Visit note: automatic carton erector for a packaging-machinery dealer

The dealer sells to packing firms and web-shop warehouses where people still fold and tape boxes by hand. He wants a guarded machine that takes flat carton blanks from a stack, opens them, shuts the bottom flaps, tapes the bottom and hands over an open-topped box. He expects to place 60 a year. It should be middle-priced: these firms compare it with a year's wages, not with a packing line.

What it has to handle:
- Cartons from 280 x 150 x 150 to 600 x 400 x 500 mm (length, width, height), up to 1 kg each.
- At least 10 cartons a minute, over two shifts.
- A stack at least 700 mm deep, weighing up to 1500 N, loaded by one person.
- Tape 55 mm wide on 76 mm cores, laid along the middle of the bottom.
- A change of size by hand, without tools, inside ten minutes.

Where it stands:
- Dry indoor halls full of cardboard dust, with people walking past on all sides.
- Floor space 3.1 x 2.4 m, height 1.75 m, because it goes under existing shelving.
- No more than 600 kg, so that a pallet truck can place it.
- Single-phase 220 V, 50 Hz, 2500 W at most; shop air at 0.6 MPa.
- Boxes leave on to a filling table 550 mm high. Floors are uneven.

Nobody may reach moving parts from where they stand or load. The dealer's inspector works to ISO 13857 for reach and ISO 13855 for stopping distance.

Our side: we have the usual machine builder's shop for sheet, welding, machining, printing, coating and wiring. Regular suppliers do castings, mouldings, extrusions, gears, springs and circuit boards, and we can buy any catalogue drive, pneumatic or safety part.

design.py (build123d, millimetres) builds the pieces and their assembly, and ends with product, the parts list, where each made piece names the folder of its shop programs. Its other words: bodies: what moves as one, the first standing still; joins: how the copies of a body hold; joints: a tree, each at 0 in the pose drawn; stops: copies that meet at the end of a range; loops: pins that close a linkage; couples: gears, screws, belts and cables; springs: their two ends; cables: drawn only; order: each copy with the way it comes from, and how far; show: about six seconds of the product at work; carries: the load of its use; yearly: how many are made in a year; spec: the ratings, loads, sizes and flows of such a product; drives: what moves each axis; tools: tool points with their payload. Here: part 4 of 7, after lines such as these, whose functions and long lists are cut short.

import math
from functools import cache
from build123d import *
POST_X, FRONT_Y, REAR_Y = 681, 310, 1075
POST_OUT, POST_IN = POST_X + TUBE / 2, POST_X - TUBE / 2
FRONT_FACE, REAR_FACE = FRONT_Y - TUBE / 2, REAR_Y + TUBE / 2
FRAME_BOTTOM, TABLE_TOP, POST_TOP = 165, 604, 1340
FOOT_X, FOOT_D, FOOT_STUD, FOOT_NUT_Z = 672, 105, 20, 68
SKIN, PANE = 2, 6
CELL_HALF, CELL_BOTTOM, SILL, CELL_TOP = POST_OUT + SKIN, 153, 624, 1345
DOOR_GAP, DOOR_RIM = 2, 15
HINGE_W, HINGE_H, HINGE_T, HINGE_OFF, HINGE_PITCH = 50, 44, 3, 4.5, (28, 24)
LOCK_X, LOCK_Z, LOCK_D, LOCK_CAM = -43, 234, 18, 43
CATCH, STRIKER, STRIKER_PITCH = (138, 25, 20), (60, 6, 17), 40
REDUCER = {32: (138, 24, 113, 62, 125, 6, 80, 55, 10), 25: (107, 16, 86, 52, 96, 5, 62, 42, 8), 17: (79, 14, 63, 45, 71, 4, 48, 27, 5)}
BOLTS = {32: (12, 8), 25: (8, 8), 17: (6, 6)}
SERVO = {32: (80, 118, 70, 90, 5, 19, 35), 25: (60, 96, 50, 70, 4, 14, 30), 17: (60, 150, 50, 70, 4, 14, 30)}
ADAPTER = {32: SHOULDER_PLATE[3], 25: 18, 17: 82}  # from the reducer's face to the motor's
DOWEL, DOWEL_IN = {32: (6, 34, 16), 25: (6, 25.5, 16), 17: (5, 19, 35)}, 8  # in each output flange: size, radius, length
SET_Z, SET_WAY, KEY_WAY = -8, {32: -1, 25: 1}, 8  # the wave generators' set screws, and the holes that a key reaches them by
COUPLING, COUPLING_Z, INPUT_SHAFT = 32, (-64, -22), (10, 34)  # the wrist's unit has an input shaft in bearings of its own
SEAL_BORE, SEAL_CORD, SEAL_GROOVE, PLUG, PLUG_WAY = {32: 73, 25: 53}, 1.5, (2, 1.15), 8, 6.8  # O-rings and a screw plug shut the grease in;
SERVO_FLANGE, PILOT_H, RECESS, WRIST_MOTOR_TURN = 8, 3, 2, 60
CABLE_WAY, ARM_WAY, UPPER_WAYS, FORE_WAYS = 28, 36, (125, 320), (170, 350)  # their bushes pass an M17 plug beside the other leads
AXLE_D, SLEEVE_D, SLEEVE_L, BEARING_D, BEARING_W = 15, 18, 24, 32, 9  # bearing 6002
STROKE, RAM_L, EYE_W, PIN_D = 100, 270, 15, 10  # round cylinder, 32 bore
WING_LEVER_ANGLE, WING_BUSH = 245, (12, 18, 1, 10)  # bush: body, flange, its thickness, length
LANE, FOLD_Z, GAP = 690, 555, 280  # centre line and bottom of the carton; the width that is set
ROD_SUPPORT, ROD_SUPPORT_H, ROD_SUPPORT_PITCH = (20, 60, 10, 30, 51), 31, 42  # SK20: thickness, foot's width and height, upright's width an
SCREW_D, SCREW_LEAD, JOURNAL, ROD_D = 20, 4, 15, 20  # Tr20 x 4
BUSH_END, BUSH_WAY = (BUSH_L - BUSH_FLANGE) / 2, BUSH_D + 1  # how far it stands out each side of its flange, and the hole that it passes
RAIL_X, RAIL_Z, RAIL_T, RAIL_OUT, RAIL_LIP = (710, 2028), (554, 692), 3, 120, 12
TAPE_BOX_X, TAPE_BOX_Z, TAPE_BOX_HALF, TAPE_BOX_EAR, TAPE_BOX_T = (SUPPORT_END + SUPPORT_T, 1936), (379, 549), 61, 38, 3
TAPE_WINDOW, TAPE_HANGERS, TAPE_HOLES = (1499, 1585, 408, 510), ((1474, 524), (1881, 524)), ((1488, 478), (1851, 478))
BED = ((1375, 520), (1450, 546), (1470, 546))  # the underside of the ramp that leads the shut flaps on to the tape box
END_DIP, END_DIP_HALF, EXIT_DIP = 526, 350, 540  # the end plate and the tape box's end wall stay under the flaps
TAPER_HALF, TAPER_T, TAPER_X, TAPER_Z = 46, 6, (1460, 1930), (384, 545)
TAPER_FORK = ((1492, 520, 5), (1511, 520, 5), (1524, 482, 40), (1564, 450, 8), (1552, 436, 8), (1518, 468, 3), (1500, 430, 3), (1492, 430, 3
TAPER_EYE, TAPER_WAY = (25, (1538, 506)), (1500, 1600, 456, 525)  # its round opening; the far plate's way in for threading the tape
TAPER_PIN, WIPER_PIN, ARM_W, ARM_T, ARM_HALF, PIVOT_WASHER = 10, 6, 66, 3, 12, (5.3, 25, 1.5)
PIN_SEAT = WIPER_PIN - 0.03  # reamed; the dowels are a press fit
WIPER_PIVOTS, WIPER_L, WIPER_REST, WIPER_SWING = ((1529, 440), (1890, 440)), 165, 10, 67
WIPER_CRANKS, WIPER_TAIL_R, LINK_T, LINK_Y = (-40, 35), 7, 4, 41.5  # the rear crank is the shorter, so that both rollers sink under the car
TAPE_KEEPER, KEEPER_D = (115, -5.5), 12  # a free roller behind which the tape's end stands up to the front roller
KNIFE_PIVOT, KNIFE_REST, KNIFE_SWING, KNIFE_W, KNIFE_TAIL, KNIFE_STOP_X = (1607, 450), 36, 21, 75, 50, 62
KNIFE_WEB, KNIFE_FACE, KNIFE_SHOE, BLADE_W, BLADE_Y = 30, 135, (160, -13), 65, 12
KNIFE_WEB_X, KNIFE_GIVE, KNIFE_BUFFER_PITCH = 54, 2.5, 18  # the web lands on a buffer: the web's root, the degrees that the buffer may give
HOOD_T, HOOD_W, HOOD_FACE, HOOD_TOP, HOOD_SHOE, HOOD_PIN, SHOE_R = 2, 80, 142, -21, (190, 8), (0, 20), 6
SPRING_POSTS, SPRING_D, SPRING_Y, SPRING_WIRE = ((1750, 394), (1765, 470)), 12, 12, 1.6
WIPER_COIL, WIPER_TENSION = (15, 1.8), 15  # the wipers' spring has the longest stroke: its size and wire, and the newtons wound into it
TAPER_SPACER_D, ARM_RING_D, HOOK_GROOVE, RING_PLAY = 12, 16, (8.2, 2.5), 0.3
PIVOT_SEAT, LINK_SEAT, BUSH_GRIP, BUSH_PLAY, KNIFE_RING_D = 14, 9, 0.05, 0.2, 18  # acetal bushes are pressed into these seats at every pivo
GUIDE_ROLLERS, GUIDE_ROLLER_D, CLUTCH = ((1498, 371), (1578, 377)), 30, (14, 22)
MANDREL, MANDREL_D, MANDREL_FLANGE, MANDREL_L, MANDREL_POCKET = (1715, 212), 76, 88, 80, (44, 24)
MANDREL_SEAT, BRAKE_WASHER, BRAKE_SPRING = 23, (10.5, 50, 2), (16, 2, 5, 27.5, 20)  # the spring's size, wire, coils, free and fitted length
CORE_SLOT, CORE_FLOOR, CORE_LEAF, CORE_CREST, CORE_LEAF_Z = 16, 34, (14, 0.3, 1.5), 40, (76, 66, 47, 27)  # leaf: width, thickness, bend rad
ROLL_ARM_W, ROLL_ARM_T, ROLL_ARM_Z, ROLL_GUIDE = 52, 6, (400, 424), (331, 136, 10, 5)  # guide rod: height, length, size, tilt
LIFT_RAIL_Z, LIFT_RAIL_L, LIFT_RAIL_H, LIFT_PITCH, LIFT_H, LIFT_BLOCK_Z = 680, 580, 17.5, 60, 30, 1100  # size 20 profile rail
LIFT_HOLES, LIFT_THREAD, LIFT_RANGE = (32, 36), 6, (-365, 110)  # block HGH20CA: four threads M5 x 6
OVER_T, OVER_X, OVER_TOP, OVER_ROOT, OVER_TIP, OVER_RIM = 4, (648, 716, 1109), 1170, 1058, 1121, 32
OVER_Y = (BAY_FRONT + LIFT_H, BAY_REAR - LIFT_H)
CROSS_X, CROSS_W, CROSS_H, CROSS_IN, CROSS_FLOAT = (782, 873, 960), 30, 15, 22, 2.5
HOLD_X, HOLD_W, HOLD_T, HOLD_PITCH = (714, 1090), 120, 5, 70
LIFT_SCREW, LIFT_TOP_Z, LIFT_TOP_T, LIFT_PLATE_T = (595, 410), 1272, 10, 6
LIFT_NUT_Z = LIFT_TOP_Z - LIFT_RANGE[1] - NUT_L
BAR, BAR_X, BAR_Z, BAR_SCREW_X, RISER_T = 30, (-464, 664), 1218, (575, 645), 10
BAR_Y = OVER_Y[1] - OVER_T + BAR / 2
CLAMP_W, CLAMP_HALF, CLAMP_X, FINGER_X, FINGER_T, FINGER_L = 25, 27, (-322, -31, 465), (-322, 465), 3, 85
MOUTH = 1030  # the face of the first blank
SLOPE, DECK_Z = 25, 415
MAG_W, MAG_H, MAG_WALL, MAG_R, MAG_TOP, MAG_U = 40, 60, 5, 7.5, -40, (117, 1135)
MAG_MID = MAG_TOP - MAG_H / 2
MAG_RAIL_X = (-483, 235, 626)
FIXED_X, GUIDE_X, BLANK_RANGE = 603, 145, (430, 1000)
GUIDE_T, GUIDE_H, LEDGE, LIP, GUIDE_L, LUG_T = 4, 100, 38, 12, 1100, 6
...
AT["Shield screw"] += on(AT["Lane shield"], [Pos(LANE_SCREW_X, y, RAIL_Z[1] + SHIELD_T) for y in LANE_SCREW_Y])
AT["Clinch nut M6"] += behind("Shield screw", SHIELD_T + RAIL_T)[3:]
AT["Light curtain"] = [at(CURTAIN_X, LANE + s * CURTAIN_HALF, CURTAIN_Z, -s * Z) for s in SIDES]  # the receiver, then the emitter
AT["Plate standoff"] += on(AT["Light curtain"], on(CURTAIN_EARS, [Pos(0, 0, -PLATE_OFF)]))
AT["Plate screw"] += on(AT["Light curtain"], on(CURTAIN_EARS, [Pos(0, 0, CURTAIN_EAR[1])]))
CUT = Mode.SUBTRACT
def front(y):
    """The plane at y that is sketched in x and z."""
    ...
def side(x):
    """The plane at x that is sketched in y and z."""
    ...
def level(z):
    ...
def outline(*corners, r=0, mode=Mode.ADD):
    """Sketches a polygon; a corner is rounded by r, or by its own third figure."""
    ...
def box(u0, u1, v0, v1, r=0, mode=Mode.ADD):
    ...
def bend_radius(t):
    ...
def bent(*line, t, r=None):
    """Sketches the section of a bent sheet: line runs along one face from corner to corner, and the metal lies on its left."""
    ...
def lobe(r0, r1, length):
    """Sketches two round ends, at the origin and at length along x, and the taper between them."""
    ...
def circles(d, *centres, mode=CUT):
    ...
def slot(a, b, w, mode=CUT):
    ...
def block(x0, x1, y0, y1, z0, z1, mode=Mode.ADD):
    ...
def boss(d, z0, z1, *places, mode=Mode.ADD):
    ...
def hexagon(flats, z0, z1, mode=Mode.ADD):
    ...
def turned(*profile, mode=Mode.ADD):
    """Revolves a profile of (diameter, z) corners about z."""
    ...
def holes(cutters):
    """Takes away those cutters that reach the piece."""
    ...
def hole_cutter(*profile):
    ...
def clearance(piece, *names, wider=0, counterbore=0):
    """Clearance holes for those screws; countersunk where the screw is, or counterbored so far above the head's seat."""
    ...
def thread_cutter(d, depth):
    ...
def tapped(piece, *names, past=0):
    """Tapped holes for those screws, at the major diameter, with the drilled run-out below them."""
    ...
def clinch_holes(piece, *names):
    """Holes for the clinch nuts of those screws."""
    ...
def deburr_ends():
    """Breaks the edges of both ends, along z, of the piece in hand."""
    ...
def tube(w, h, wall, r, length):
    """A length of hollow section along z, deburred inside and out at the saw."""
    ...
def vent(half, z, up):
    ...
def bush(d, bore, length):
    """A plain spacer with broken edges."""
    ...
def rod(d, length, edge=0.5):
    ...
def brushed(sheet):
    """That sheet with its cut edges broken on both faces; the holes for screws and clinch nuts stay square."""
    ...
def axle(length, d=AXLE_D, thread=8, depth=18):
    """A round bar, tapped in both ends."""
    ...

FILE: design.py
# ================================================================ made pieces: tape head
def bed_seat():
    """Cuts a side of the tape box down to the bed plate."""
    (foot, knee, end), x = BED, TAPE_BOX_X[0] + 12
    with BuildSketch(front(0)) as section:
        outline((TAPE_BOX_X[0] - 1, END_DIP), (x, END_DIP), (x, foot[1] + (x - foot[0]) * (knee[1] - foot[1]) / (knee[0] - foot[0])), (*knee, bend_radius(TAPE_BOX_T)), end, (end[0], FOLD_Z), (TAPE_BOX_X[0] - 1, FOLD_Z))
    extrude(section.sketch, TAPE_BOX_HALF + TAPE_BOX_EAR, both=True, mode=CUT)


@cache
def make_bed_plate():
    """Lifts the tips of the shut flaps to the tape's level before they meet the front roller."""
    with BuildPart() as p:
        with BuildSketch(front(0)):
            bent(*BED, t=TAPE_BOX_T)
        extrude(amount=TAPE_BOX_HALF, both=True)
    return p.part


@cache
def make_near_tape_box_side():
    """With the window and the box's end wall."""
    (x0, x1), half = TAPE_BOX_X, TAPE_BOX_HALF
    with BuildPart() as p:
        with BuildSketch(level(TAPE_BOX_Z[0])):
            bent((x0 + TAPE_BOX_T, -half - TAPE_BOX_EAR), (x0 + TAPE_BOX_T, -half), (x1, -half), (x1, half), t=TAPE_BOX_T)
        extrude(amount=TAPE_BOX_Z[1] - TAPE_BOX_Z[0])
        with BuildSketch(front(-half)):
            box(*TAPE_WINDOW, 8)
            circles(CLEAR[5], *TAPE_HOLES, mode=Mode.ADD)
        extrude(amount=TAPE_BOX_T, dir=Y, mode=CUT)
        with BuildSketch(side(x1)):
            box(12 - half, half - 12, EXIT_DIP, FOLD_Z, 4)
        extrude(amount=-TAPE_BOX_T, mode=CUT)
        bed_seat()
        clearance("Near tape box side", "Tape box screw", "Taper hanger screw")
    return brushed(p.part)


@cache
def make_far_tape_box_side():
    (x0, x1), half = TAPE_BOX_X, TAPE_BOX_HALF
    with BuildPart() as p:
        with BuildSketch(level(TAPE_BOX_Z[0])):
            bent((x1 - TAPE_BOX_T, half), (x0 + TAPE_BOX_T, half), (x0 + TAPE_BOX_T, half + TAPE_BOX_EAR), t=TAPE_BOX_T)
        extrude(amount=TAPE_BOX_Z[1] - TAPE_BOX_Z[0])
        with BuildSketch(front(half)):  # room for the roll arm
            box(MANDREL[0] - ROLL_ARM_W / 2 - 3, MANDREL[0] + ROLL_ARM_W / 2 + 3, ROLL_GUIDE[0], ROLL_ARM_Z[1] + 16, 4)
        extrude(amount=TAPE_BOX_T, dir=-Y, mode=CUT)
        bed_seat()
        clearance("Far tape box side", "Tape box screw", "Taper hanger screw")
    return brushed(p.part)


def taper_plate(name):
    (x0, x1), (z0, z1) = TAPER_X, TAPER_Z
    with BuildPart() as p:
        with BuildSketch(front(0)):
            outline((x0, z0), *(spot for x, z in GUIDE_ROLLERS for spot in ((x - 11, z0), (x - 11, z - 11), (x + 11, z - 11), (x + 11, z0))), (x1, z0), (x1, z1), (x0, z1), r=6)
            if name == "Near taper plate":
                outline(*TAPER_FORK, mode=CUT)
                circles(*TAPER_EYE)
            else:
                box(*TAPER_WAY, 8, CUT)
        extrude(amount=TAPER_T / 2, both=True)
        clearance(name, "Taper pin screw", "Pivot screw")
        tapped(name, "Taper hanger screw", "Roll arm screw")
    return p.part


@cache
def make_near_taper_plate():
    return brushed(taper_plate("Near taper plate"))


@cache
def make_far_taper_plate():
    return brushed(taper_plate("Far taper plate"))


@cache
def make_taper_pin():
    """Hardened and ground shaft, on which the bushes run; its grooves hold the hooks of the springs."""
    root, width = HOOK_GROOVE
    with BuildPart() as p:
        axle(2 * TAPER_HALF, TAPER_PIN, 5, 11)
        for z in (TAPER_HALF + s * SPRING_Y - width / 2 for s in SIDES):
            turned((root, z), (TAPER_PIN, z), (TAPER_PIN, z + width), (root, z + width), mode=CUT)
    return p.part


@cache
def make_clutch_pin():
    """Hardened and ground shaft, 10 h6 at 60 HRC: the one-way clutches' rollers run on one, and the other carries the knife's buffer."""
    with BuildPart() as p:
        axle(2 * TAPER_HALF, TAPER_PIN, 5, 11)
    return p.part


@cache
def make_taper_spacer():
    with BuildPart() as p:
        bush(TAPER_SPACER_D, CLEAR[5], TAPE_BOX_HALF - TAPE_BOX_T - TAPER_HALF - TAPER_T)
    return p.part


@cache
def make_arm_ring():
    with BuildPart() as p:
        bush(ARM_RING_D, TAPER_PIN + 0.2, ARM_RING_L)
    return p.part


def stepped_bush(d, seat_d, pin, t, length):
    """A spacer whose step, below z = 0, is pressed into a sheet and runs on a pin."""
    step, bore = seat_d + BUSH_GRIP, pin + BUSH_PLAY
    turned((bore, -t), (step - 0.6, -t), (step, 0.3 - t), (step, 0), (d, 0), (d, length - 0.3), (d - 0.6, length), (bore, length))


@cache
def make_knife_ring():
    """The blade guard's bush."""
    with BuildPart() as p:
        stepped_bush(KNIFE_RING_D, PIVOT_SEAT, TAPER_PIN, HOOD_T, TAPER_HALF - HOOD_W / 2 - RING_PLAY)
    return p.part


@cache
def make_link_ring():
    """The wiper link's bush."""
    with BuildPart() as p:
        stepped_bush(TAPER_SPACER_D, LINK_SEAT, WIPER_PIN, LINK_T, LINK_Y - ARM_W / 2 - RING_PLAY)
    return p.part


@cache
def make_wiper_bush():
    """Pressed through both cheeks, so that it bears over the arm's whole width."""
    with BuildPart() as p:
        bush(PIVOT_SEAT + BUSH_GRIP, TAPER_PIN + BUSH_PLAY, ARM_W)
    return p.part


@cache
def make_knife_bush():
    with BuildPart() as p:
        bush(PIVOT_SEAT + BUSH_GRIP, TAPER_PIN + BUSH_PLAY, KNIFE_W)
    return p.part


@cache
def make_keeper_roller():
    """Turns freely on a pin of the front wiper; it is knurled, so that the tape's sticky side touches only its points."""
    with BuildPart() as p:
        bush(KEEPER_D, WIPER_PIN + BUSH_PLAY, ARM_W - 2 * (ARM_T + RING_PLAY))
    return p.part


def fork(edge, web, w, t):
    """Joins two cheeks, w over all, whose lower edge lies at that y, by a web between those two x."""
    y = edge + t + bend_radius(t)
    with BuildSketch(side(web[0])) as section:
        bent((edge - 4, -w / 2), (y, -w / 2), (y, w / 2), (edge - 4, w / 2), t=t)
    extrude(section.sketch, web[1] - web[0])


def upstand(face, web, top, w, t):
    """Turns the end of a fork's web up between its cheeks."""
    relief = t + bend_radius(t)
    with BuildSketch() as section:
        bent((face, top), (face, web), (face - relief - 8, web), t=t)
    extrude(section.sketch, w / 2 - relief - 2.5, both=True)


def stop_slot():
    """Sketches the slot in which the knife's stop pin runs; its lower end leaves the buffer room to give."""
    r, start = math.hypot(*KNIFE_STOP), math.degrees(math.atan2(KNIFE_STOP[1], KNIFE_STOP[0]))
    arc = Edge.make_three_point_arc(*(polar(r, a) for a in (start + KNIFE_GIVE, start - KNIFE_SWING / 2, start - KNIFE_SWING - 1)))
    SlotArc(arc, TAPER_PIN + 0.8, mode=CUT)


@cache
def make_wiper_arm():
    """Front and rear: the roller lays the tape on, and the crossed link draws both arms down together."""
    with BuildPart() as p:
        with BuildSketch(level(-ARM_W / 2), level(ARM_W / 2 - ARM_T)):
            slot((0, 0), (WIPER_L, 0), 2 * ARM_HALF, Mode.ADD)
            with Locations(Rot(0, 0, 180)):
                lobe(ARM_HALF, WIPER_TAIL_R, -WIPER_CRANKS[0])
            circles(PIVOT_SEAT)
            circles(PIN_SEAT, *((x, 0) for x in (*WIPER_CRANKS, WIPER_L)), TAPE_KEEPER)
        extrude(amount=ARM_T)
        fork(ARM_HALF, (65, 110), ARM_W, ARM_T)
    return p.part


@cache
def make_knife_arm():
    """The carton holds its shoes down until its tail is past the blade, which springs up, teeth first, to leave a leg of about 47; its gullets go 8 to 15 through the tape."""
    relief, (x, y) = ARM_T + bend_radius(ARM_T), KNIFE_SHOE
    edge = KNIFE_WEB - relief
    with BuildPart() as p:
        with BuildSketch(level(-KNIFE_W / 2), level(KNIFE_W / 2 - ARM_T)):
            outline((-KNIFE_TAIL - 10, -10), (20, -12), (108, -36, 12), (x + 2, y, SHOE_R), (x - 10, edge), (45, edge), (10, 12), (-KNIFE_TAIL - 10, 10), r=8)
            circles(PIVOT_SEAT)
            circles(PIN_SEAT, (-KNIFE_TAIL, 0))
            stop_slot()
        extrude(amount=ARM_T)
        fork(edge, (KNIFE_WEB_X, KNIFE_FACE - relief - 2), KNIFE_W, ARM_T)
        upstand(KNIFE_FACE, KNIFE_WEB, BLADE_Y - 8, KNIFE_W, ARM_T)
        tapped("Knife arm", "Blade screw")
    return p.part


@cache
def make_blade_guard():
    """Its hood stands 6 above the teeth. Its shoes are longer than the knife's, so the carton keeps it down during the cut, and a spring then lifts it back."""
    relief, (x, y), web = HOOD_T + bend_radius(HOOD_T), HOOD_SHOE, KNIFE_WEB + HOOD_T
    with BuildPart() as p:
        with BuildSketch(level(-HOOD_W / 2), level(HOOD_W / 2 - HOOD_T)):
            outline((-12, -12), (108, -28), (HOOD_FACE + 2, HOOD_TOP), (x + 4, y, SHOE_R), (x - 6, web - relief, SHOE_R), (-12, web - relief), r=8)
            circles(PIVOT_SEAT)
            circles(PIN_SEAT, HOOD_PIN)
            stop_slot()
        extrude(amount=HOOD_T)
        fork(web - relief, (90, HOOD_FACE - relief - 2), HOOD_W, HOOD_T)
        upstand(HOOD_FACE, web, HOOD_TOP, HOOD_W, HOOD_T)
    return p.part


@cache
def make_wiper_link():
    length = (LINK_ENDS[1] - LINK_ENDS[0]).length
    with BuildPart() as p:
        with BuildSketch():
            lobe(8, 8, length)
            circles(LINK_SEAT, (0, 0), (length, 0))
        extrude(amount=LINK_T)
    return p.part


def roller(bore):
    half = TAPER_HALF - RING_PLAY
    with BuildPart() as p:
        turned((bore, -half), (GUIDE_ROLLER_D - 2, -half), (GUIDE_ROLLER_D, 1 - half), (GUIDE_ROLLER_D, half - 1), (GUIDE_ROLLER_D - 2, half), (bore, half))
    return p.part


@cache
def make_guide_roller():
    """The tape's back runs on it."""
    return roller(TAPER_PIN + 0.2)


@cache
def make_tension_roller():
    """The tape's sticky side runs on its knurl; two clutches let it turn one way only, so that the cut end cannot run back."""
    return roller(CLUTCH[0] - 0.02)


def coil(length, d=SPRING_D, wire=SPRING_WIRE):
    """The room that a spring takes between its ends."""
    with BuildPart() as p:
        turned((d - 2 * wire, 0), (d, 0), (d, length), (d - 2 * wire, length))
    return p.part


@cache
def make_wiper_spring():
    return coil(SPRING_L[0], *WIPER_COIL)


@cache
def make_knife_spring():
    return coil(SPRING_L[1])


@cache
def make_guard_spring():
    return coil(SPRING_L[2])


@cache
def make_brake_spring():
    """Presses the mandrel on its friction washer with 90 N, for a drag of 0.6 N m."""
    return coil(BRAKE_SPRING[4], *BRAKE_SPRING[:2])


@cache
def make_core_spring():
    """An arched leaf, screwed at one end and free to slide at the other; three of them grip a core of 76.2 to 78 bore."""
    (w, t, r), (end, foot, crest, tip) = CORE_LEAF, CORE_LEAF_Z
    with BuildPart() as p:
        with BuildSketch(front(0)):
            bent((CORE_FLOOR, end), (CORE_FLOOR, foot), (CORE_CREST - t, crest), (CORE_FLOOR, tip), t=t, r=r)
        extrude(amount=w / 2, both=True)
        clearance("Core spring", "Core spring screw")
    return p.part


@cache
def make_roll_arm():
    with BuildPart() as p:
        with BuildSketch(front(0)):
            outline((-ROLL_ARM_W / 2, -ROLL_ARM_W / 2, 25), (ROLL_ARM_W / 2, -ROLL_ARM_W / 2, 25), (ROLL_ARM_W / 2, ROLL_ARM_Z[1] + 12 - MANDREL[1]), (-ROLL_ARM_W / 2, ROLL_ARM_Z[1] + 12 - MANDREL[1]), r=4)
            circles(8)
        extrude(amount=ROLL_ARM_T, dir=Y)
        clearance("Roll arm", "Roll arm screw", "Roll guide screw")
    return p.part


@cache
def make_roll_guide():
    """Keeps a roll that has slipped sideways off the arm."""
    with BuildPart() as p:
        with BuildSketch():
            Rectangle(ROLL_GUIDE[2], ROLL_GUIDE[2])
        extrude(amount=ROLL_GUIDE[1] / 2, both=True)
        tapped("Roll guide", "Roll guide screw", past=4)
    return p.part


@cache
def make_tape_mandrel():
    """Takes a tape core of 76.2 bore, and seats a 55 wide tape in the middle of the lane."""
    end, (pocket, depth) = MANDREL_L - BRAKE_WASHER[2], MANDREL_POCKET
    with BuildPart() as p:
        turned((PIN_D + 0.2, 0), (MANDREL_FLANGE, 0), (MANDREL_FLANGE, MANDREL_SEAT), (MANDREL_D, MANDREL_SEAT), (MANDREL_D, end - 3), (MANDREL_D - 6, end), (pocket, end), (pocket, end - depth), (PIN_D + 0.2, end - depth))
        for leaf in on(AT["Tape mandrel"][0].inverse(), AT["Core spring"]):
            with BuildSketch(Plane(leaf * at(CORE_FLOOR, 0, 0, X))):
                box(-CORE_SLOT / 2, CORE_SLOT / 2, MANDREL_SEAT + 1, end + 10, 3)
            extrude(amount=MANDREL_D, mode=CUT)
        tapped("Tape mandrel", "Core spring screw", past=4)
    return p.part


# ================================================================ made pieces: lift
def overhead_arm(name, s):
    (x0, x1, x2), top = OVER_X, OVER_TOP - OVER_T - bend_radius(OVER_T)
    with BuildPart() as p:
        with BuildSketch(front(0)):
            outline((x0, OVER_ROOT), (x1, OVER_ROOT), (x2, OVER_TIP), (x2, top, 0), (x0, top), r=4)
        extrude(amount=OVER_T, dir=-s * Y)
        with BuildSketch(side(x1)):
            bent(*[(0, top - 10), (0, OVER_TOP), (-s * OVER_RIM, OVER_TOP)][::s], t=OVER_T)
        extrude(amount=x2 - x1)
        boss(CLEAR[5], OVER_TOP - OVER_T, OVER_TOP, Pos(CROSS_X[1], -s * CROSS_IN), mode=CUT)
        clearance(name, "Lift block screw", "Riser screw", "Cross bar screw")
        if s < 0:
            boss(19, -OVER_T, 0, AT[name][0].inverse() * AT["Carton sensor"][0], mode=CUT)
            tapped(name, "Carton sensor screw")
        else:  # slots take up the spacing of the welded posts; their screws are tightened last
            with BuildSketch(level(OVER_TOP)):
                for screw in AT["Floating screw"]:
                    slot(*((screw.position.X, k * CROSS_FLOAT - CROSS_IN) for k in SIDES), CLEAR[4], Mode.ADD)
            extrude(amount=-OVER_T, mode=CUT)
    return p.part


@cache
def make_near_overhead_arm():
    return brushed(overhead_arm("Near overhead arm", -1))


@cache
def make_far_overhead_arm():
    return brushed(overhead_arm("Far overhead arm", 1))


@cache
def make_cross_bar():
    with BuildPart() as p:
        with BuildSketch():
            Rectangle(CROSS_W, CROSS_H)
        extrude(amount=CROSS_Y[1] - CROSS_Y[0])
        tapped("Cross bar", "Cross bar screw", "Floating screw", "Hold-down screw", past=8)
    return p.part


@cache
def make_hold_down_plate():
    """Runs 3 above the upright flaps, with a nose that leads them under it."""
    with BuildPart() as p:
        with BuildSketch(front(0)):
            bent((HOLD_X[0], 12), (HOLD_X[0] + 50, -HOLD_T), (HOLD_X[1], -HOLD_T), t=HOLD_T)
        extrude(amount=HOLD_W / 2, both=True)
        clearance("Hold-down plate", "Hold-down screw")
    return brushed(p.part)


@cache
def make_nut_bracket():
    """Shares the near block's screws, and hangs under the lift nut."""
    x, y, top = LIFT_SCREW[0], LIFT_SCREW[1] - OVER_Y[0] - OVER_T, LIFT_NUT_Z
    knee = top - LIFT_PLATE_T - bend_radius(LIFT_PLATE_T)
    with BuildPart() as p:
        with BuildSketch(front(0)):
            outline((x - 35, knee, 0), (x - 35, OVER_ROOT), (POST_X + 24, OVER_ROOT), (POST_X + 24, LIFT_BLOCK_Z + 30), (x + 58, LIFT_BLOCK_Z + 30), (x + 58, knee, 4), r=5)
        extrude(amount=LIFT_PLATE_T, dir=Y)
        with BuildSketch(side(x - 35)):
            bent((y + 24, top), (0, top), (0, knee - 10), t=LIFT_PLATE_T)
        extrude(amount=70)
        boss(SCREW_D + 2, top - LIFT_PLATE_T, top, Pos(x, y), mode=CUT)
        clearance("Nut bracket", "Lift block screw")
        tapped("Nut bracket", "Nut screw")
    return p.part


@cache
def make_bar_riser():
    with BuildPart() as p:
        with BuildSketch(front(0)):
            outline((POST_X - 28, LIFT_BLOCK_Z - 30), (POST_X + 24, LIFT_BLOCK_Z - 30), (POST_X + 24, BAR_Z + BAR / 2), (BAR_SCREW_X[0] - 15, BAR_Z + BAR / 2), (BAR_SCREW_X[0] - 15, BAR_Z - 20),
                    (FIXED_X + 12, BAR_Z - 45, 20), r=5)
        extrude(amount=RISER_T, dir=-Y)
        clearance("Bar riser", "Riser screw", "Finger bar screw")
    return p.part


@cache
def make_finger_bar():
    with BuildPart() as p:
        with BuildSketch():
            Rectangle(BAR, BAR)
        extrude(amount=BAR_X[1] - BAR_X[0])
        deburr_ends()
        tapped("Finger bar", "Finger bar screw")
    return p.part


@cache
def make_bar_clamp():
    half = BAR / 2 + 0.2
    with BuildPart() as p:
        with BuildSketch():
            box(-CLAMP_HALF, CLAMP_HALF, -CLAMP_HALF, CLAMP_HALF, 3)
            box(-half, half, -half + 0.2, half + 0.2, mode=CUT)
            with Locations((0, 0.2)), GridLocations(BAR - 4, BAR - 4, 2, 2):  # reliefs for the bar's corners
                Circle(4.5, mode=CUT)
        extrude(amount=CLAMP_W / 2, both=True)
        tapped("Bar clamp", "Clamp screw", "Finger screw")
    return p.part

@cache
def make_blank_finger():
    """Keeps the first blank's top edge back until the cups pull it past."""
    with BuildPart() as p:
        with BuildSketch(side(0)):
            bent((MOUTH - BAR_Y, CLAMP_HALF - FINGER_L), (MOUTH - BAR_Y, 0), (-CLAMP_HALF, 0), t=FINGER_T)
        extrude(amount=CLAMP_W / 2, both=True)
        with BuildSketch(front(MOUTH - BAR_Y)):
            slot((0, -18), (0, -30), 8, Mode.ADD)
        extrude(amount=FINGER_T, dir=-Y, mode=CUT)
        clearance("Blank finger", "Finger screw")
    return p.part

# ================================================================ made pieces: guards at the exit
@cache
def make_exit_guard():
    """Closes the cell between its right posts, but for the carton's opening and a slot for each overhead arm."""
    (y0, y1), (notch_y, notch_z), knee = EXIT_Y, EXIT_NOTCH, CELL_TOP - SKIN - HEM_R
    low, high = OVER_ROOT + LIFT_RANGE[0] - EXIT_SLOT_PLAY, OVER_TOP - OVER_T - bend_radius(OVER_T) + LIFT_RANGE[1] + EXIT_SLOT_PLAY
    jamb = ((EXIT_SKIRT_HALF, EXIT_BOTTOM), (EXIT_SKIRT_HALF, EXIT_SKIRT_Z), (EXIT_HALF, EXIT_SKIRT_Z), (EXIT_HALF, EXIT_TOP))
    with BuildPart() as p:
        with BuildSketch(side(POST_OUT)):
            outline((y0, EXIT_BOTTOM), *((LANE - d, z) for d, z in jamb), *((LANE + d, z) for d, z in jamb[::-1]), (y1, EXIT_BOTTOM), (y1, notch_z), (notch_y, notch_z), (notch_y, knee, 0), (y0, knee, 0), r=4)
            for s, y in zip(SIDES, OVER_Y):
                box(y + s * EXIT_SLOT_PLAY, y - s * (OVER_T + EXIT_SLOT_PLAY), low, high, 2, CUT)
            for z in (*EXIT_SCREW_Z, EXIT_PIN_Z):  # the rear slots take up the spacing of the welded posts
                circles(EXIT_HOLE, (EXIT_FIX_Y[0], z))
                slot(*((EXIT_FIX_Y[1] + k * CROSS_FLOAT, z) for k in SIDES), EXIT_HOLE)
            circles(STANDOFF_D, *((place.position.Y, place.position.Z) for place in AT["Plate standoff"][4:]))
        extrude(amount=SKIN)
        with BuildSketch(front(y0)):  # an open hem
            circles(2 * (HEM_R + SKIN), (CELL_HALF + HEM_R, knee), mode=Mode.ADD)
            circles(2 * HEM_R, (CELL_HALF + HEM_R, knee))
            box(POST_OUT, CELL_HALF + 2 * HEM_R + SKIN, knee - HEM_LEG, knee, mode=CUT)
            box(CELL_HALF + 2 * HEM_R, CELL_HALF + 2 * HEM_R + SKIN, knee - HEM_LEG, knee)
        extrude(amount=notch_y - y0, dir=Y)
    return brushed(p.part)


@cache
def make_lane_shield():
    """One stands on each belt rail, so that the exit is only as wide as the carton that is set."""
    (tab0, tab1), top = LANE_TAB, RAIL_Z[1]
    knee = top + SHIELD_T + bend_radius(SHIELD_T) + 2
    with BuildPart() as p:
        with BuildSketch(side(LANE_SHIELD_X)):
            outline((0, knee), (tab0, knee), (tab0, top - RAIL_T, 2), (tab1, top - RAIL_T, 2), (tab1, top + 2), (LANE_SHIELD_W, top + 2, 4), (LANE_SHIELD_W, LANE_SHIELD_TOP, 8), (0, LANE_SHIELD_TOP, 8))
        extrude(amount=SHIELD_T)
        with BuildSketch(front(0)):
            bent((LANE_SHIELD_X, knee), (LANE_SHIELD_X, top), (LANE_FOOT[0], top), t=SHIELD_T)
        extrude(amount=LANE_FOOT[1], dir=Y)
        clearance("Lane shield", "Shield screw")
    return brushed(p.part)


# ================================================================ made pieces: magazine
def magazine_rail(name):
    with BuildPart() as p:
        tube(MAG_W, MAG_H, MAG_WALL, MAG_R, MAG_U[1] - MAG_U[0] - 2 * MAG_W)
        if name == "Right magazine rail":
            vent(MAG_H / 2, MAG_U[0], Y)
        else:
            boss(SCREW_D + 2, -1, MAG_W + 1 if name == "Left magazine rail" else 10, AT[name][0].inverse() * AT["Flange bearing"][5 + (name != "Left magazine rail")] * Rot(180, 0, 0), mode=CUT)
            clearance(name, "Width rod screw", counterbore=MAG_W)
            tapped(name, "Flange bearing screw", "Side guard screw")
            holes([AT[name][0].inverse() * place * thread_cutter(4, 14) for place in AT["Damper screw"][2:]])  # under the rack
        if name == "Left magazine rail":
            boss(ROD_D + ROD_PLAY, 0, MAG_W, *on(AT[name][0].inverse(), AT["Width rod"]), mode=CUT)
    return p.part


@cache
def make_left_magazine_rail():
    return magazine_rail("Left magazine rail")


@cache
def make_middle_magazine_rail():
    return magazine_rail("Middle magazine rail")


@cache
def make_right_magazine_rail():
    return magazine_rail("Right magazine rail")


def magazine_tube(name):
    with BuildPart() as p:
        tube(MAG_W, MAG_H, MAG_WALL, MAG_R, MAG_RAIL_X[2] - MAG_RAIL_X[0] + MAG_W)
        if name == "Lower magazine tube":
            clearance(name, "Pusher rod screw", counterbore=MAG_W)
        else:
            boss(PUSH_ROD + ROD_PLAY, 0, MAG_U[1], *on(AT[name][0].inverse(), AT["Pusher rod"]), mode=CUT)
            tapped(name, "Park catch screw", "Rib screw")
    return p.part


@cache
def make_lower_magazine_tube():
    return magazine_tube("Lower magazine tube")


@cache
def make_upper_magazine_tube():
    return magazine_tube("Upper magazine tube")


def gusset_blank():
    """The gusset as it is cut and bent."""
    edge = GUSSET_T + bend_radius(GUSSET_T) - GUSSET_FACED
    far, low, rod_end = (point(MAG, 0, u, n) - Y * GUSSET_Y for u, n in ((520, MAG_TOP - 10), (520, MAG_MID - 20), WIDTH_RODS[0]))
    with BuildPart() as p:
        with BuildSketch(side(0)):
            outline((edge, GUSSET_Z[0]), (edge + 30, GUSSET_Z[0]), (low.Y, low.Z), (far.Y, far.Z), (edge + 150, GUSSET_Z[1] - 40, 60), (edge + 40, GUSSET_Z[1]), (edge, GUSSET_Z[1]))
            circles(ROD_D + 4, (rod_end.Y, rod_end.Z))
        extrude(amount=GUSSET_T)
        with BuildSketch(level(GUSSET_Z[0] + 6)):
            bent((0, edge + 10), (0, -GUSSET_FACED), (GUSSET_OFF + MAG_GUIDE_OFF + 26, -GUSSET_FACED), t=GUSSET_T)
        extrude(amount=GUSSET_Z[1] - GUSSET_Z[0] - 6)
    return p.part


@cache
def make_magazine_gusset():
    """Hangs the magazine on the two blocks of a profile rail, on which the jack sets the height that the flaps need. Both flanges are milled and drilled in one set-up after welding."""
    with BuildPart() as p:
        add(gusset_blank())
        split(bisect_by=front(0), keep=Keep.BOTTOM)
        clearance("Magazine gusset", "Magazine bolt", wider=0.5)
        tapped("Magazine gusset", "Gusset screw")
    return brushed(p.part)


@cache
def make_jack_lug():
    """Welded behind the lower tube; it rests on the flange of the jack's nut."""
    top = point(MAG, 0, MAG_U[0] + MAG_W, MAG_TOP - MAG_R)
    knee = top.Y + (top.Z - JACK_LUG_Z) * math.tan(math.radians(SLOPE))
    with BuildPart() as p:
        with BuildSketch(side(0)):
            bent((top.Y, top.Z), (knee, JACK_LUG_Z), (JACK[1] + 28, JACK_LUG_Z), t=JACK_LUG_T)
        extrude(amount=JACK_LUG_W / 2, both=True)
        boss(31, JACK_LUG_Z, JACK_LUG_Z + JACK_LUG_T, Pos(0, JACK[1]), mode=CUT)
        tapped("Jack lug", "Nut screw", past=2)
    return p.part


@cache
def make_rear_guard():
    with BuildPart() as p:
        with BuildSketch(front(REAR_FACE)):
            box(-POST_OUT, REAR_GUARD_X, TABLE_TOP + 2 * SKIN, GUARD_TOP, 3)
        extrude(amount=PANE, dir=Y)
        clearance("Rear guard", "Guard screw", "Fork screw", wider=1.5)
    return p.part


@cache
def make_magazine_guard():
    """Rises and falls with the magazine; a notch clears the width screw's bearing. Two forks hold its front edge, and a rib its rear edge."""
    edge, low, (u, n) = REAR_FACE + PANE + WALL_GAP, MAG_TOP - MAG_H + 10, WIDTH_SCREW
    foot = [point(MAG, 0, *spot) for spot in ((240, low), (u - 45, low), (u - 45, n + 27), (u + 45, n + 27), (u + 45, low), (WALL_END_U, low))]
    corner = foot[-1].Y - (GUARD_TOP - foot[-1].Z) * math.tan(math.radians(SLOPE))
    with BuildPart() as p:
        with BuildSketch(side(0)):
            outline((edge, foot[0].Z), *((spot.Y, spot.Z) for spot in foot), (corner, GUARD_TOP, 20), (edge, GUARD_TOP), r=8)
        extrude(amount=-WALL_T)
        clearance("Magazine guard", "Gusset screw", "Side guard screw", "Rib screw", wider=1.5)
    return p.part


@cache
def make_guard_rib():
    """Stands on the upper tube's rear face, square to the wall, and takes a person's lean to that tube."""
    with BuildPart() as p:
        with BuildSketch(front(0)):
            outline((0, RIB_N[0]), (RIB_W[0], RIB_N[0]), (RIB_W[0], MAG_TOP), (RIB_W[1], RIB_N[1]), (0, RIB_N[1]), r=5)
        extrude(amount=RIB_T, dir=Y)
        with BuildSketch(front(0)):
            with Locations((RIB_BOLT_X - SIDE_GUARD_X, MAG_MID)), GridLocations(*RIB_BOLTS, 2, 2):
                Circle(CLEAR[5] / 2)
        extrude(amount=RIB_T, dir=Y, mode=CUT)
        add([at(0, RIB_T / 2, n, -X) * thread_cutter(5, 13) for n in RIB_SCREW_N], mode=CUT)
    return p.part


@cache
def make_guard_fork():
    """The magazine guard's front edge slides in it."""
    (w, depth, t), half = FORK, WALL_T / 2 + 0.5
    with BuildPart() as p:
        with BuildSketch():
            outline((-w / 2, 0), (w / 2, 0), (w / 2, depth), (half, depth), (half, 5, 3.5), (-half, 5, 3.5), (-half, depth), (-w / 2, depth), r=2)
        extrude(amount=t / 2, both=True)
        tapped("Guard fork", "Fork screw")
    return p.part


@cache
def make_side_shield():
    """Closes the corner between the post, the screen box and the gate; its skirt overlaps the gusset at every flap depth."""
    (x0, x1), (y0, y1), (z0, z1, z2) = SHIELD_X, SHIELD_Y, SHIELD_Z
    edge = REAR_FACE + SHIELD_T + bend_radius(SHIELD_T) + 10
    with BuildPart() as p:
        with BuildSketch(level(z1)):
            bent((x0, edge), (x0, REAR_FACE), (x1, REAR_FACE), t=SHIELD_T)
        extrude(amount=z2 - z1)
        with BuildSketch(side(x0)):
            outline((edge, z1, 0), (y0, z1), (y0, z0), (y1, z0), (y1, z2), (edge, z2, 0), r=8)
        extrude(amount=SHIELD_T)
        clearance("Side shield", "Shield screw")
    return brushed(p.part)


def gate_post(name, k, screw):
    with BuildPart() as p:
        tube(GATE_POST, GATE_POST, GATE_POST_WALL, GATE_POST_R, GUARD_TOP - GATE_POST_Z[k])
        tapped(name, screw)
    return p.part


@cache
def make_front_gate_post():
    """Welded to the right gusset; it carries the gate's lock."""
    return gate_post("Front gate post", 0, "Gate lock screw")


@cache
def make_rear_gate_post():
    """Welded to the right rail; it carries the gate's hinges."""
    return gate_post("Rear gate post", 1, "Gate screw")


@cache
def make_magazine_gate():
    """Its lower edge runs beside the right rail."""
    low = lambda y: point(MAG, 0, 0, GATE_N).Z + (y - point(MAG, 0, 0, GATE_N).Y) * math.tan(math.radians(SLOPE))
    with BuildPart() as p:
        with BuildSketch(side(0)):
            outline(*((y, low(y)) for y in GATE_Y), *((y, GUARD_TOP) for y in GATE_Y[::-1]), r=8)
        extrude(amount=-WALL_T)
        clearance("Magazine gate", "Gate screw", "Gate knob screw", "Striker screw")
    return p.part


def blank_guide(s):
    """An angle: the blanks stand on its ledge, and a lip at the mouth keeps their lower edge. The upstand is on side s."""
    edge = GUIDE_T + bend_radius(GUIDE_T)
    with BuildPart() as p:
        with BuildSketch(front(edge)):
            bent(*[(-s * LEDGE, -GUIDE_T), (s * GUIDE_T, -GUIDE_T), (s * GUIDE_T, GUIDE_H)][::s], t=GUIDE_T)
        extrude(amount=GUIDE_L, dir=Y)
        with BuildSketch(side(-s * LEDGE)):
            bent((0, LIP + edge), (0, -GUIDE_T), (edge + 10, -GUIDE_T), t=GUIDE_T)
        extrude(amount=LEDGE - edge - 1, dir=s * X)
    return p.part


@cache
def make_fixed_guide():
    return brushed(blank_guide(1))


@cache
def make_moving_guide():
    return brushed(blank_guide(-1))


@cache
def make_guide_stay():
    with BuildPart() as p:
        with BuildSketch():
            outline((-40, 0, 0), (40, 0, 0), (25, 45 - MAG_TOP), (-25, 45 - MAG_TOP), r=6)
        extrude(amount=STAY_T)
    return p.part


def guide_lug(name, *centres):
    with BuildPart() as p:
        with BuildSketch(side(0)):
            box(centres[0][0] - 24, centres[-1][0] + 24, centres[-1][1] - 32, 45, 10)
            for centre in centres:
                circles(BUSH_WAY if centre in WIDTH_RODS else SCREW_D + 2, centre)
        extrude(amount=LUG_T)
        tapped(name, "Bush screw", "Nut screw", past=2)
    return p.part


@cache
def make_front_guide_lug():
    return guide_lug("Front guide lug", WIDTH_RODS[0])


@cache
def make_rear_guide_lug():
    return guide_lug("Rear guide lug", WIDTH_SCREW, WIDTH_RODS[1])


@cache
def make_width_rod():
    with BuildPart() as p:
        axle(MAG_IN[1] - MAG_IN[0] + MAG_W, ROD_D)
    return p.part


@cache
def make_pusher_rod():
    with BuildPart() as p:
        axle(MAG_U[1] - PUSH_ROD_U[0], PUSH_ROD)
    return p.part


@cache
def make_pusher_post():
    """An upright with a foot that lies along the slope on the two sliders; a lug on its left carries the damper."""
    foot, half, (x, y) = SLIDER_U + SLIDER[1] / 2, (PUSH_PITCH + SLIDER[0]) / 2, (DAMPER_AT[0] - PUSH_X, DAMPER_AT[1])
    with BuildPart() as p:
        with BuildSketch(side(0)):
            bent((0, BACK_Z[1] - 12 - AT["Pusher post"][0].position.Z), (0, 0), polar(foot, SLOPE), t=PUSH_POST_T)
        extrude(amount=PUSH_POST_W / 2, both=True)
        with BuildSketch(Plane.XY.rotated((SLOPE, 0, 0))):
            outline((x - 10, y - 40), (PUSH_POST_W / 2, y - 40, 0), (half, foot - SLIDER[1]), (half, foot), (-half, foot), (-half, y + 40), (x - 10, y + 40), r=6)
            slot((x, y), (x - PINION_D, y), PINION_D + 6)
        extrude(amount=PUSH_POST_T)
        clearance("Pusher post", "Slider screw")
        tapped("Pusher post", "Damper screw")
        boss(8, -BRAKE_L, 0, AT["Pusher post"][0].inverse() * AT["Pusher brake"][0], mode=CUT)
    return brushed(p.part)


@cache
def make_back_plate():
    """Its weight presses the stack down the slope."""
    with BuildPart() as p:
        with BuildSketch(front(0)):
            box(*BACK_X, *BACK_Z, 3)
            circles(BACK_HOLE, *((BACK_FIRST[0] + g * BACK_GROUP + i * BACK_PITCH[0], BACK_FIRST[1] + j * BACK_PITCH[1]) for g in range(3) for i in range(3) for j in range(4)))
        extrude(amount=BACK_T, dir=-Y)
    return brushed(p.part)


# ================================================================ made pieces: screen box and electrics
@cache
def make_screen_box():
    w, (z0, z1), corner = (SCREEN_X[1] - SCREEN_X[0]) / 2, SCREEN_Z, 2 * SKIN + 0.5
    with BuildPart() as p:
        with BuildSketch(side(0)):
            bent((0, SCREEN_SEAM + 20), (0, z0), (SCREEN_DEPTH, z0), (SCREEN_DEPTH, z1), (0, z1), (0, z1 - 22), t=SKIN)
        extrude(amount=w - corner, both=True)
        with BuildSketch(level(z0 + corner)):
            bent((w, 0), (w, SCREEN_DEPTH), (-w, SCREEN_DEPTH), (-w, 0), t=SKIN)
        extrude(amount=z1 - z0 - 2 * corner)
        with BuildSketch(front(SCREEN_DEPTH)):
            with Locations((0, TOUCH_Z)):
                RectangleRounded(TOUCH_CUT[0] + 1, TOUCH_CUT[1] + 1, 1)
            circles(BUTTON_D + 0.5, *((k * BUTTON_PITCH, BUTTON_Z) for k in (-1, 0, 1)), mode=Mode.ADD)
        extrude(amount=SKIN, dir=-Y, mode=CUT)
        clearance("Screen box", "Touch screen screw", "Terminal screw")
        clinch_holes("Screen box", "Screen back screw")
    return brushed(p.part)


@cache
def make_screen_back():
    w = (SCREEN_X[1] - SCREEN_X[0]) / 2
    with BuildPart() as p:
        with BuildSketch(front(0)):
            box(-w, w, SCREEN_SEAM, SCREEN_Z[1], 2)
            circles(CABLE_WAY, (POST_X - SCREEN_MID, NECK_Z))
        extrude(amount=SCREEN_BACK_T, dir=-Y)
        clearance("Screen back", "Neck screw", "Screen back screw")
    return brushed(p.part)


@cache
def make_mounting_plate():
    with BuildPart() as p:
        with BuildSketch(front(0)):
            box(-PLATE_HALF, PLATE_HALF, *PLATE_Z, 5)
        extrude(amount=PLATE_T, dir=Y)
        boss(4.2, -1, PLATE_T + 1, *on(AT["Mounting plate"][0].inverse(), AT["Board standoff"]), mode=CUT)  # clinch standoffs M3
        clearance("Mounting plate", "Plate screw")
        tapped("Mounting plate", "Driver screw", "DIN rail screw", "Earth screw")
    return p.part


@cache
def make_valve_board():
    """Switches the valve coils from the PLC's outputs."""
    with BuildPart() as p:
        with BuildSketch():
            RectangleRounded(*BOARD, 2)
            with GridLocations(*BOARD_HOLES, 2, 2):
                Circle(1.6, mode=CUT)
        extrude(amount=1.6)
    return p.part


# ================================================================ bought pieces
@cache
def make_screw(standard, d, length):
    tip, key = 0.1 * d, SOCKET[d] if standard == CAP else SOCKET[d] * (0.6 if standard == GRUB else 0.8)
    shank = ((0, -length), (d - 2 * tip, -length), (d, tip - length))
    with BuildPart() as p:
        if standard == CAP:
            top = d
            turned(*shank, (d, 0), (CAP_HEAD[d], 0), (CAP_HEAD[d], 0.9 * d), (0.9 * CAP_HEAD[d], d), (0, d))
        elif standard == BUTTON:
            top = 0.55 * d
            turned(*shank, (d, 0), (BUTTON_HEAD[d], 0), (BUTTON_HEAD[d], 0.08 * d), (0.82 * BUTTON_HEAD[d], 0.36 * d), (0.55 * BUTTON_HEAD[d], top), (0, top))
        elif standard == SUNK:
            top = 0
            turned(*shank, (d, -0.62 * d), (2.24 * d, 0), (0, 0))
        else:
            top = 0
            turned(*shank, (d, 0), (0, 0))
        hexagon(key, top - 0.45 * d, top, CUT)
    return p.part


@cache
def make_nut(d):
    with BuildPart() as p:
        hexagon(NUT[d][0], 0, NUT[d][1])
        boss(d, 0, NUT[d][1], mode=CUT)
    return p.part


@cache
def make_ring(bore, d, h):
    """Washers, ring nuts and clinch standoffs."""
    with BuildPart() as p:
        turned((bore, 0), (d, 0), (d, h), (bore, h))
    return p.part


@cache
def make_o_ring(bore):
    with BuildPart() as p:
        Torus((bore + SEAL_CORD) / 2, SEAL_CORD / 2)
    return p.part


@cache
def make_clinch_nut(d):
    shank, body, h = CLINCH[d]
    with BuildPart() as p:
        turned((d, -0.9), (shank, -0.9), (shank, 0), (body, 0), (body, h), (d, h))
    return p.part


@cache
def make_earth_stud():
    """The ring lug under its nut is left out."""
    with BuildPart() as p:
        turned((0, 0), (12, 0), (12, 1), (5, 1), (5, 9.5), (4, 10), (0, 10))
    return p.part


@cache
def make_bearing_outer_ring():
    """With the balls as one ridge."""
    with BuildPart() as p:
        turned((21, 0), (BEARING_D, 0), (BEARING_D, BEARING_W), (21, BEARING_W), (21, 5.5), (19.5, 5.5), (19.5, 3.5), (21, 3.5))
    return p.part


@cache
def make_bearing_inner_ring():
    with BuildPart() as p:
        turned((AXLE_D, 0), (20.4, 0), (20.4, 3.48), (19.46, 3.48), (19.46, 5.52), (20.4, 5.52), (20.4, BEARING_W), (AXLE_D, BEARING_W))
    return p.part


@cache
def make_shoulder_screw(length):
    """ISO 7379, shoulder 10, thread M8; its origin is under the head."""
    with BuildPart() as p:
        turned((0, -length - 13), (7, -length - 13), (8, -length - 12.5), (8, -length), (PIN_D, -length), (PIN_D, 0), (16, 0), (16, 6.5), (15, 7), (0, 7))
        hexagon(5, 3, 7, CUT)
    return p.part


@cache
def make_dowel(length, d=WIPER_PIN):
    with BuildPart() as p:
        rod(d, length, 0.6)
    return p.part


@cache
def make_output_dowel():
    """A diamond pin, 0.1 under size over its two lands: they clock the link, and the flange alone centres it."""
    d, _, length = DOWEL[32]
    lands = d - 0.1
    with BuildPart() as p:
        turned((0, 0), (d - 1, 0), (d, 0.5), (d, DOWEL_IN - 1), (lands, DOWEL_IN - 1), (lands, length - 1), (d - 1, length), (0, length))
        with BuildSketch(level(DOWEL_IN)):
            Rectangle(2 * d, 2 * d)
            outline((d / 3, 0), (d / 8, 0.6 * d), (-d / 8, 0.6 * d), (-d / 3, 0), (-d / 8, -0.6 * d), (d / 8, -0.6 * d), mode=CUT)
        extrude(amount=length, mode=CUT)
    return p.part


@cache
def make_wing_bush():
    d, flange, t, length = WING_BUSH
    with BuildPart() as p:
        turned((PIN_D + 0.04, 0), (flange, 0), (flange, t), (d, t), (d, length), (PIN_D + 0.04, length))
    return p.part


@cache
def make_rod_support():
    """Its own screw draws the slit shut."""
    t, foot, foot_h, w, h = ROD_SUPPORT
    with BuildPart() as p:
        block(-t / 2, t / 2, -foot / 2, foot / 2, 0, foot_h)
        block(-t / 2, t / 2, -w / 2, w / 2, 0, h)
        boss(ROD_D, -t, t, at(0, 0, ROD_SUPPORT_H, X), mode=CUT)
        block(-t, t, -0.8, 0.8, ROD_SUPPORT_H, h, CUT)
        clearance("Rod support", "Rod support screw")
    return p.part


@cache
def make_star_knob():
    """Its tip bears on a rod."""
    with BuildPart() as p:
        turned((0, -BRAKE_L), (6, -BRAKE_L), (8, 1 - BRAKE_L), (8, 0), (14, 0), (14, 9), (32, 12), (32, 20, 3), (0, 20))
        boss(10, 9, 20, *ring(38, 7, 0), mode=CUT)
    return p.part


@cache
def make_foot():
    with BuildPart() as p:
        turned((0, 0), (FOOT_D - 4, 0), (FOOT_D, 2), (FOOT_D, 16), (FOOT_D - 10, 24), (44, 38), (FOOT_STUD, 38), (FOOT_STUD, 198), (FOOT_STUD - 4, 200), (0, 200))
        hexagon(32, 38, 57)
    return p.part


@cache
def make_tube_plug(w, h, wall, r):
    with BuildPart() as p:
        with BuildSketch():
            RectangleRounded(w - 1, h - 1, r)
        extrude(amount=3)
        with BuildSketch():
            RectangleRounded(w - 2 * wall, h - 2 * wall, r - wall)
            RectangleRounded(w - 2 * wall - 4, h - 2 * wall - 4, 1, mode=CUT)
        extrude(amount=-12)
    return p.part


def leaf(s, *knuckles):
    with BuildPart() as p:
        with BuildSketch(front(HINGE_OFF - HINGE_T)):
            box(*sorted((s * HINGE_OFF, s * HINGE_W / 2)), -HINGE_H / 2, HINGE_H / 2, 2)
        extrude(amount=HINGE_T, dir=Y)
        for z0, z1 in knuckles:
            boss(8, z0, z1)
            block(*sorted((0, s * (HINGE_OFF + 1))), HINGE_OFF - HINGE_T, HINGE_OFF - 0.8, z0, z1)
        boss(4 if s > 0 else 4.1, -HINGE_H / 2, HINGE_H / 2, mode=Mode.ADD if s > 0 else CUT)
        add([place * hole_cutter((9, 0), (4.4, -2.3), (4.4, -HINGE_T)) for place in LEAF_HOLES[s]], mode=CUT)
    return p.part


@cache
def make_hinge_leaf():
    return leaf(1, (-HINGE_H / 2, -10), (10, HINGE_H / 2))


@cache
def make_door_leaf():
    return leaf(-1, (-9.9, 9.9))


@cache
def make_lock_barrel():
    with BuildPart() as p:
        with BuildSketch():
            RectangleRounded(24, 24, 6)
        extrude(amount=5)
        boss(LOCK_D, -17, 0)
        turned((0, -17), (12.1, -17), (12.1, -8.1), (15, -8.1), (15, -2.9), (12.1, -2.9), (12.1, 5), (0, 5), mode=CUT)
    return p.part


@cache
def make_lock_plug():
    back = DOOR_RIM + SKIN + 0.5
    with BuildPart() as p:
        turned((0, -back), (12, -back), (12, -8), (14.8, -8), (14.8, -3), (12, -3), (12, 5), (0, 5))
        block(-3.5, 3.5, -3.5, 3.5, 0.1 - back - SKIN, -back)
        block(-0.8, 0.8, -4, 4, -2, 5, CUT)
        boss(4, -back - SKIN, -back + 8, mode=CUT)
    return p.part


@cache
def make_door_catch():
    with BuildPart() as p:
        with BuildSketch():
            RectangleRounded(CATCH[0], CATCH[1], 2)
        extrude(amount=CATCH[2])
        clearance("Door catch", "Catch screw", counterbore=5)
    return p.part


@cache
def make_door_striker():
    with BuildPart() as p:
        block(-STRIKER[0] / 2, STRIKER[0] / 2, 0, STRIKER[1], 0, STRIKER[2])
        boss(4, 0, STRIKER[1], *(at(s * STRIKER_PITCH / 2, 0, STRIKER[2] / 2, Y) for s in SIDES), mode=CUT)
    return p.part


@cache
def make_gate_lock():
    with BuildPart() as p:
        with BuildSketch():
            RectangleRounded(*GATE_LOCK[:2], 2)
        extrude(amount=GATE_LOCK[2])
        clearance("Gate lock", "Gate lock screw", counterbore=6)
    return p.part


@cache
def make_gate_knob():
    d, h = GATE_KNOB
    with BuildPart() as p:
        turned((4, 0), (16, 0), (16, h - 10, 3), (d, h - 8, 2), (d, h, 4), (0, h), (0, 11), (4, 11))
    return p.part


@cache
def make_servo(size):
    frame, length, pilot, circle, bolt, shaft, _ = SERVO[size]
    with BuildPart() as p:
        with BuildSketch():
            RectangleRounded(frame, frame, 5)
        extrude(amount=-SERVO_FLANGE)
        with BuildSketch(level(-SERVO_FLANGE)):
            Rectangle(frame, frame)
            Rectangle(circle - CAP_HEAD[bolt] - 2, circle - CAP_HEAD[bolt] - 2, rotation=45, mode=Mode.INTERSECT)
        extrude(amount=SERVO_FLANGE - length)
        with BuildSketch(level(14 - length), level(28 - length)):  # seams of the encoder's cover
            Rectangle(frame + 1, frame + 1)
            Rectangle(frame - 2, frame - 2, mode=CUT)
        extrude(amount=1.5, mode=CUT)
        boss(20, frame / 2 - 2, frame / 2 + 14, at(0, 0, 44 - length, Y))  # keyed socket M17 for power, encoder and brake
        boss(pilot, 0, PILOT_H)
        turned((0, -40), (shaft + 0.1, -40), (shaft + 0.1, -20.1), (shaft + 8, -20.1), (shaft + 8, -9.9), (shaft + 0.1, -9.9), (shaft + 0.1, PILOT_H), (0, PILOT_H), mode=CUT)
        boss(CLEAR[bolt], -SERVO_FLANGE, 0, *ring(circle, 4, 0, start=45), mode=CUT)
    return p.part


@cache
def make_rotor(size):
    shaft, length = SERVO[size][5:]
    with BuildPart() as p:
        turned((0, -39), (shaft, -39), (shaft, -20), (shaft + 7, -20), (shaft + 7, -10), (shaft, -10), (shaft, length - 0.5), (shaft - 1, length), (0, length))
        block(0, shaft / 2 + 2, -2.5, 2.5, 8, length - 2)
    return p.part


@cache
def make_reducer(size):
    """The circular spline with the cross-roller bearing's outer ring."""
    flange, h, body, length, circle, bolt, output = REDUCER[size][:7]
    pilot, bore = SERVO[size][2], output + 0.1
    inlet = pilot - 8 if size in SET_WAY else INPUT_SHAFT[0] + 0.1
    with BuildPart() as p:
        turned((inlet, -PILOT_H), (pilot, -PILOT_H), (pilot, 0), (flange, 0), (flange, h), (body, h), (body, length - 5), (body - 2, length - 4), (bore, length - 4),
               (bore, length - 9.9), (output + 7, length - 9.9), (output + 7, length - 18.1), (bore, length - 18.1), (bore, 4), (inlet, 4))
        clearance(f"{JOINT[size]} reducer", f"{JOINT[size]} reducer screw")
    return p.part


@cache
def make_flexspline(size):
    """The flexspline with the output flange."""
    length, output, circle, bolt = REDUCER[size][3], *REDUCER[size][6:]
    with BuildPart() as p:
        turned((output - 3, 5), (output - 1, 5), (output - 1, length - 22), (output, length - 22), (output, length - 18), (output + 6, length - 18), (output + 6, length - 10), (output, length - 10),
               (output, length), (0, length), (0, length - 22), (output - 3, length - 22))
        boss(bolt, -16, 0, *ring(circle, BOLTS[size][1], length), mode=CUT)
        boss(DOWEL[size][0], 0, DOWEL_IN, AT[f"{JOINT[size]} flexspline"][0].inverse() * DOWELS[size], mode=CUT)
    return p.part

@cache
def make_wave_generator(size):
    """With a keyed hub for the servo's shaft, or with the wrist unit's input shaft."""
    shaft, length = SERVO[size][5:]
    hub, start = (shaft + 14, 6 - ADAPTER[size]) if size in SET_WAY else (INPUT_SHAFT[0], -INPUT_SHAFT[1])
    d = REDUCER[size][6] - 3.2
    with BuildPart() as p:
        turned((0, start), (hub, start), (hub, 6), (d, 6), (d, 18), (0, 18))
        if size in SET_WAY:
            boss(shaft, start, length - ADAPTER[size] + 1, mode=CUT)
            block(0, shaft / 2 + 2.3, -2.5, 2.5, start, length - ADAPTER[size], CUT)
            boss(4, 0, hub, at(0, 0, SET_Z, SET_WAY[size] * Y), mode=CUT)
    return p.part


@cache
def make_wrist_coupling():
    """Two clamp hubs and the bellows."""
    (z0, z1), shaft, middle = COUPLING_Z, SERVO[17][5], sum(COUPLING_Z) / 2
    with BuildPart() as p:
        turned((shaft, z0), (COUPLING, z0), (COUPLING, z0 + 14), (COUPLING - 4, z0 + 14), (COUPLING - 4, z1 - 14), (COUPLING, z1 - 14), (COUPLING, z1), (INPUT_SHAFT[0], z1), (INPUT_SHAFT[0], middle), (shaft, middle))
        block(0, shaft / 2 + 2.3, -2.5, 2.5, z0, middle, CUT)
    return p.part


@cache
def make_ejector():
    with BuildPart() as p:
        turned((0, -14), (10, -14), (10, 0), (26, 0), (26, 22), (20, 27), (0, 27))
        boss(12, 0, 24, at(0, 0, 13, Y))
    return p.part
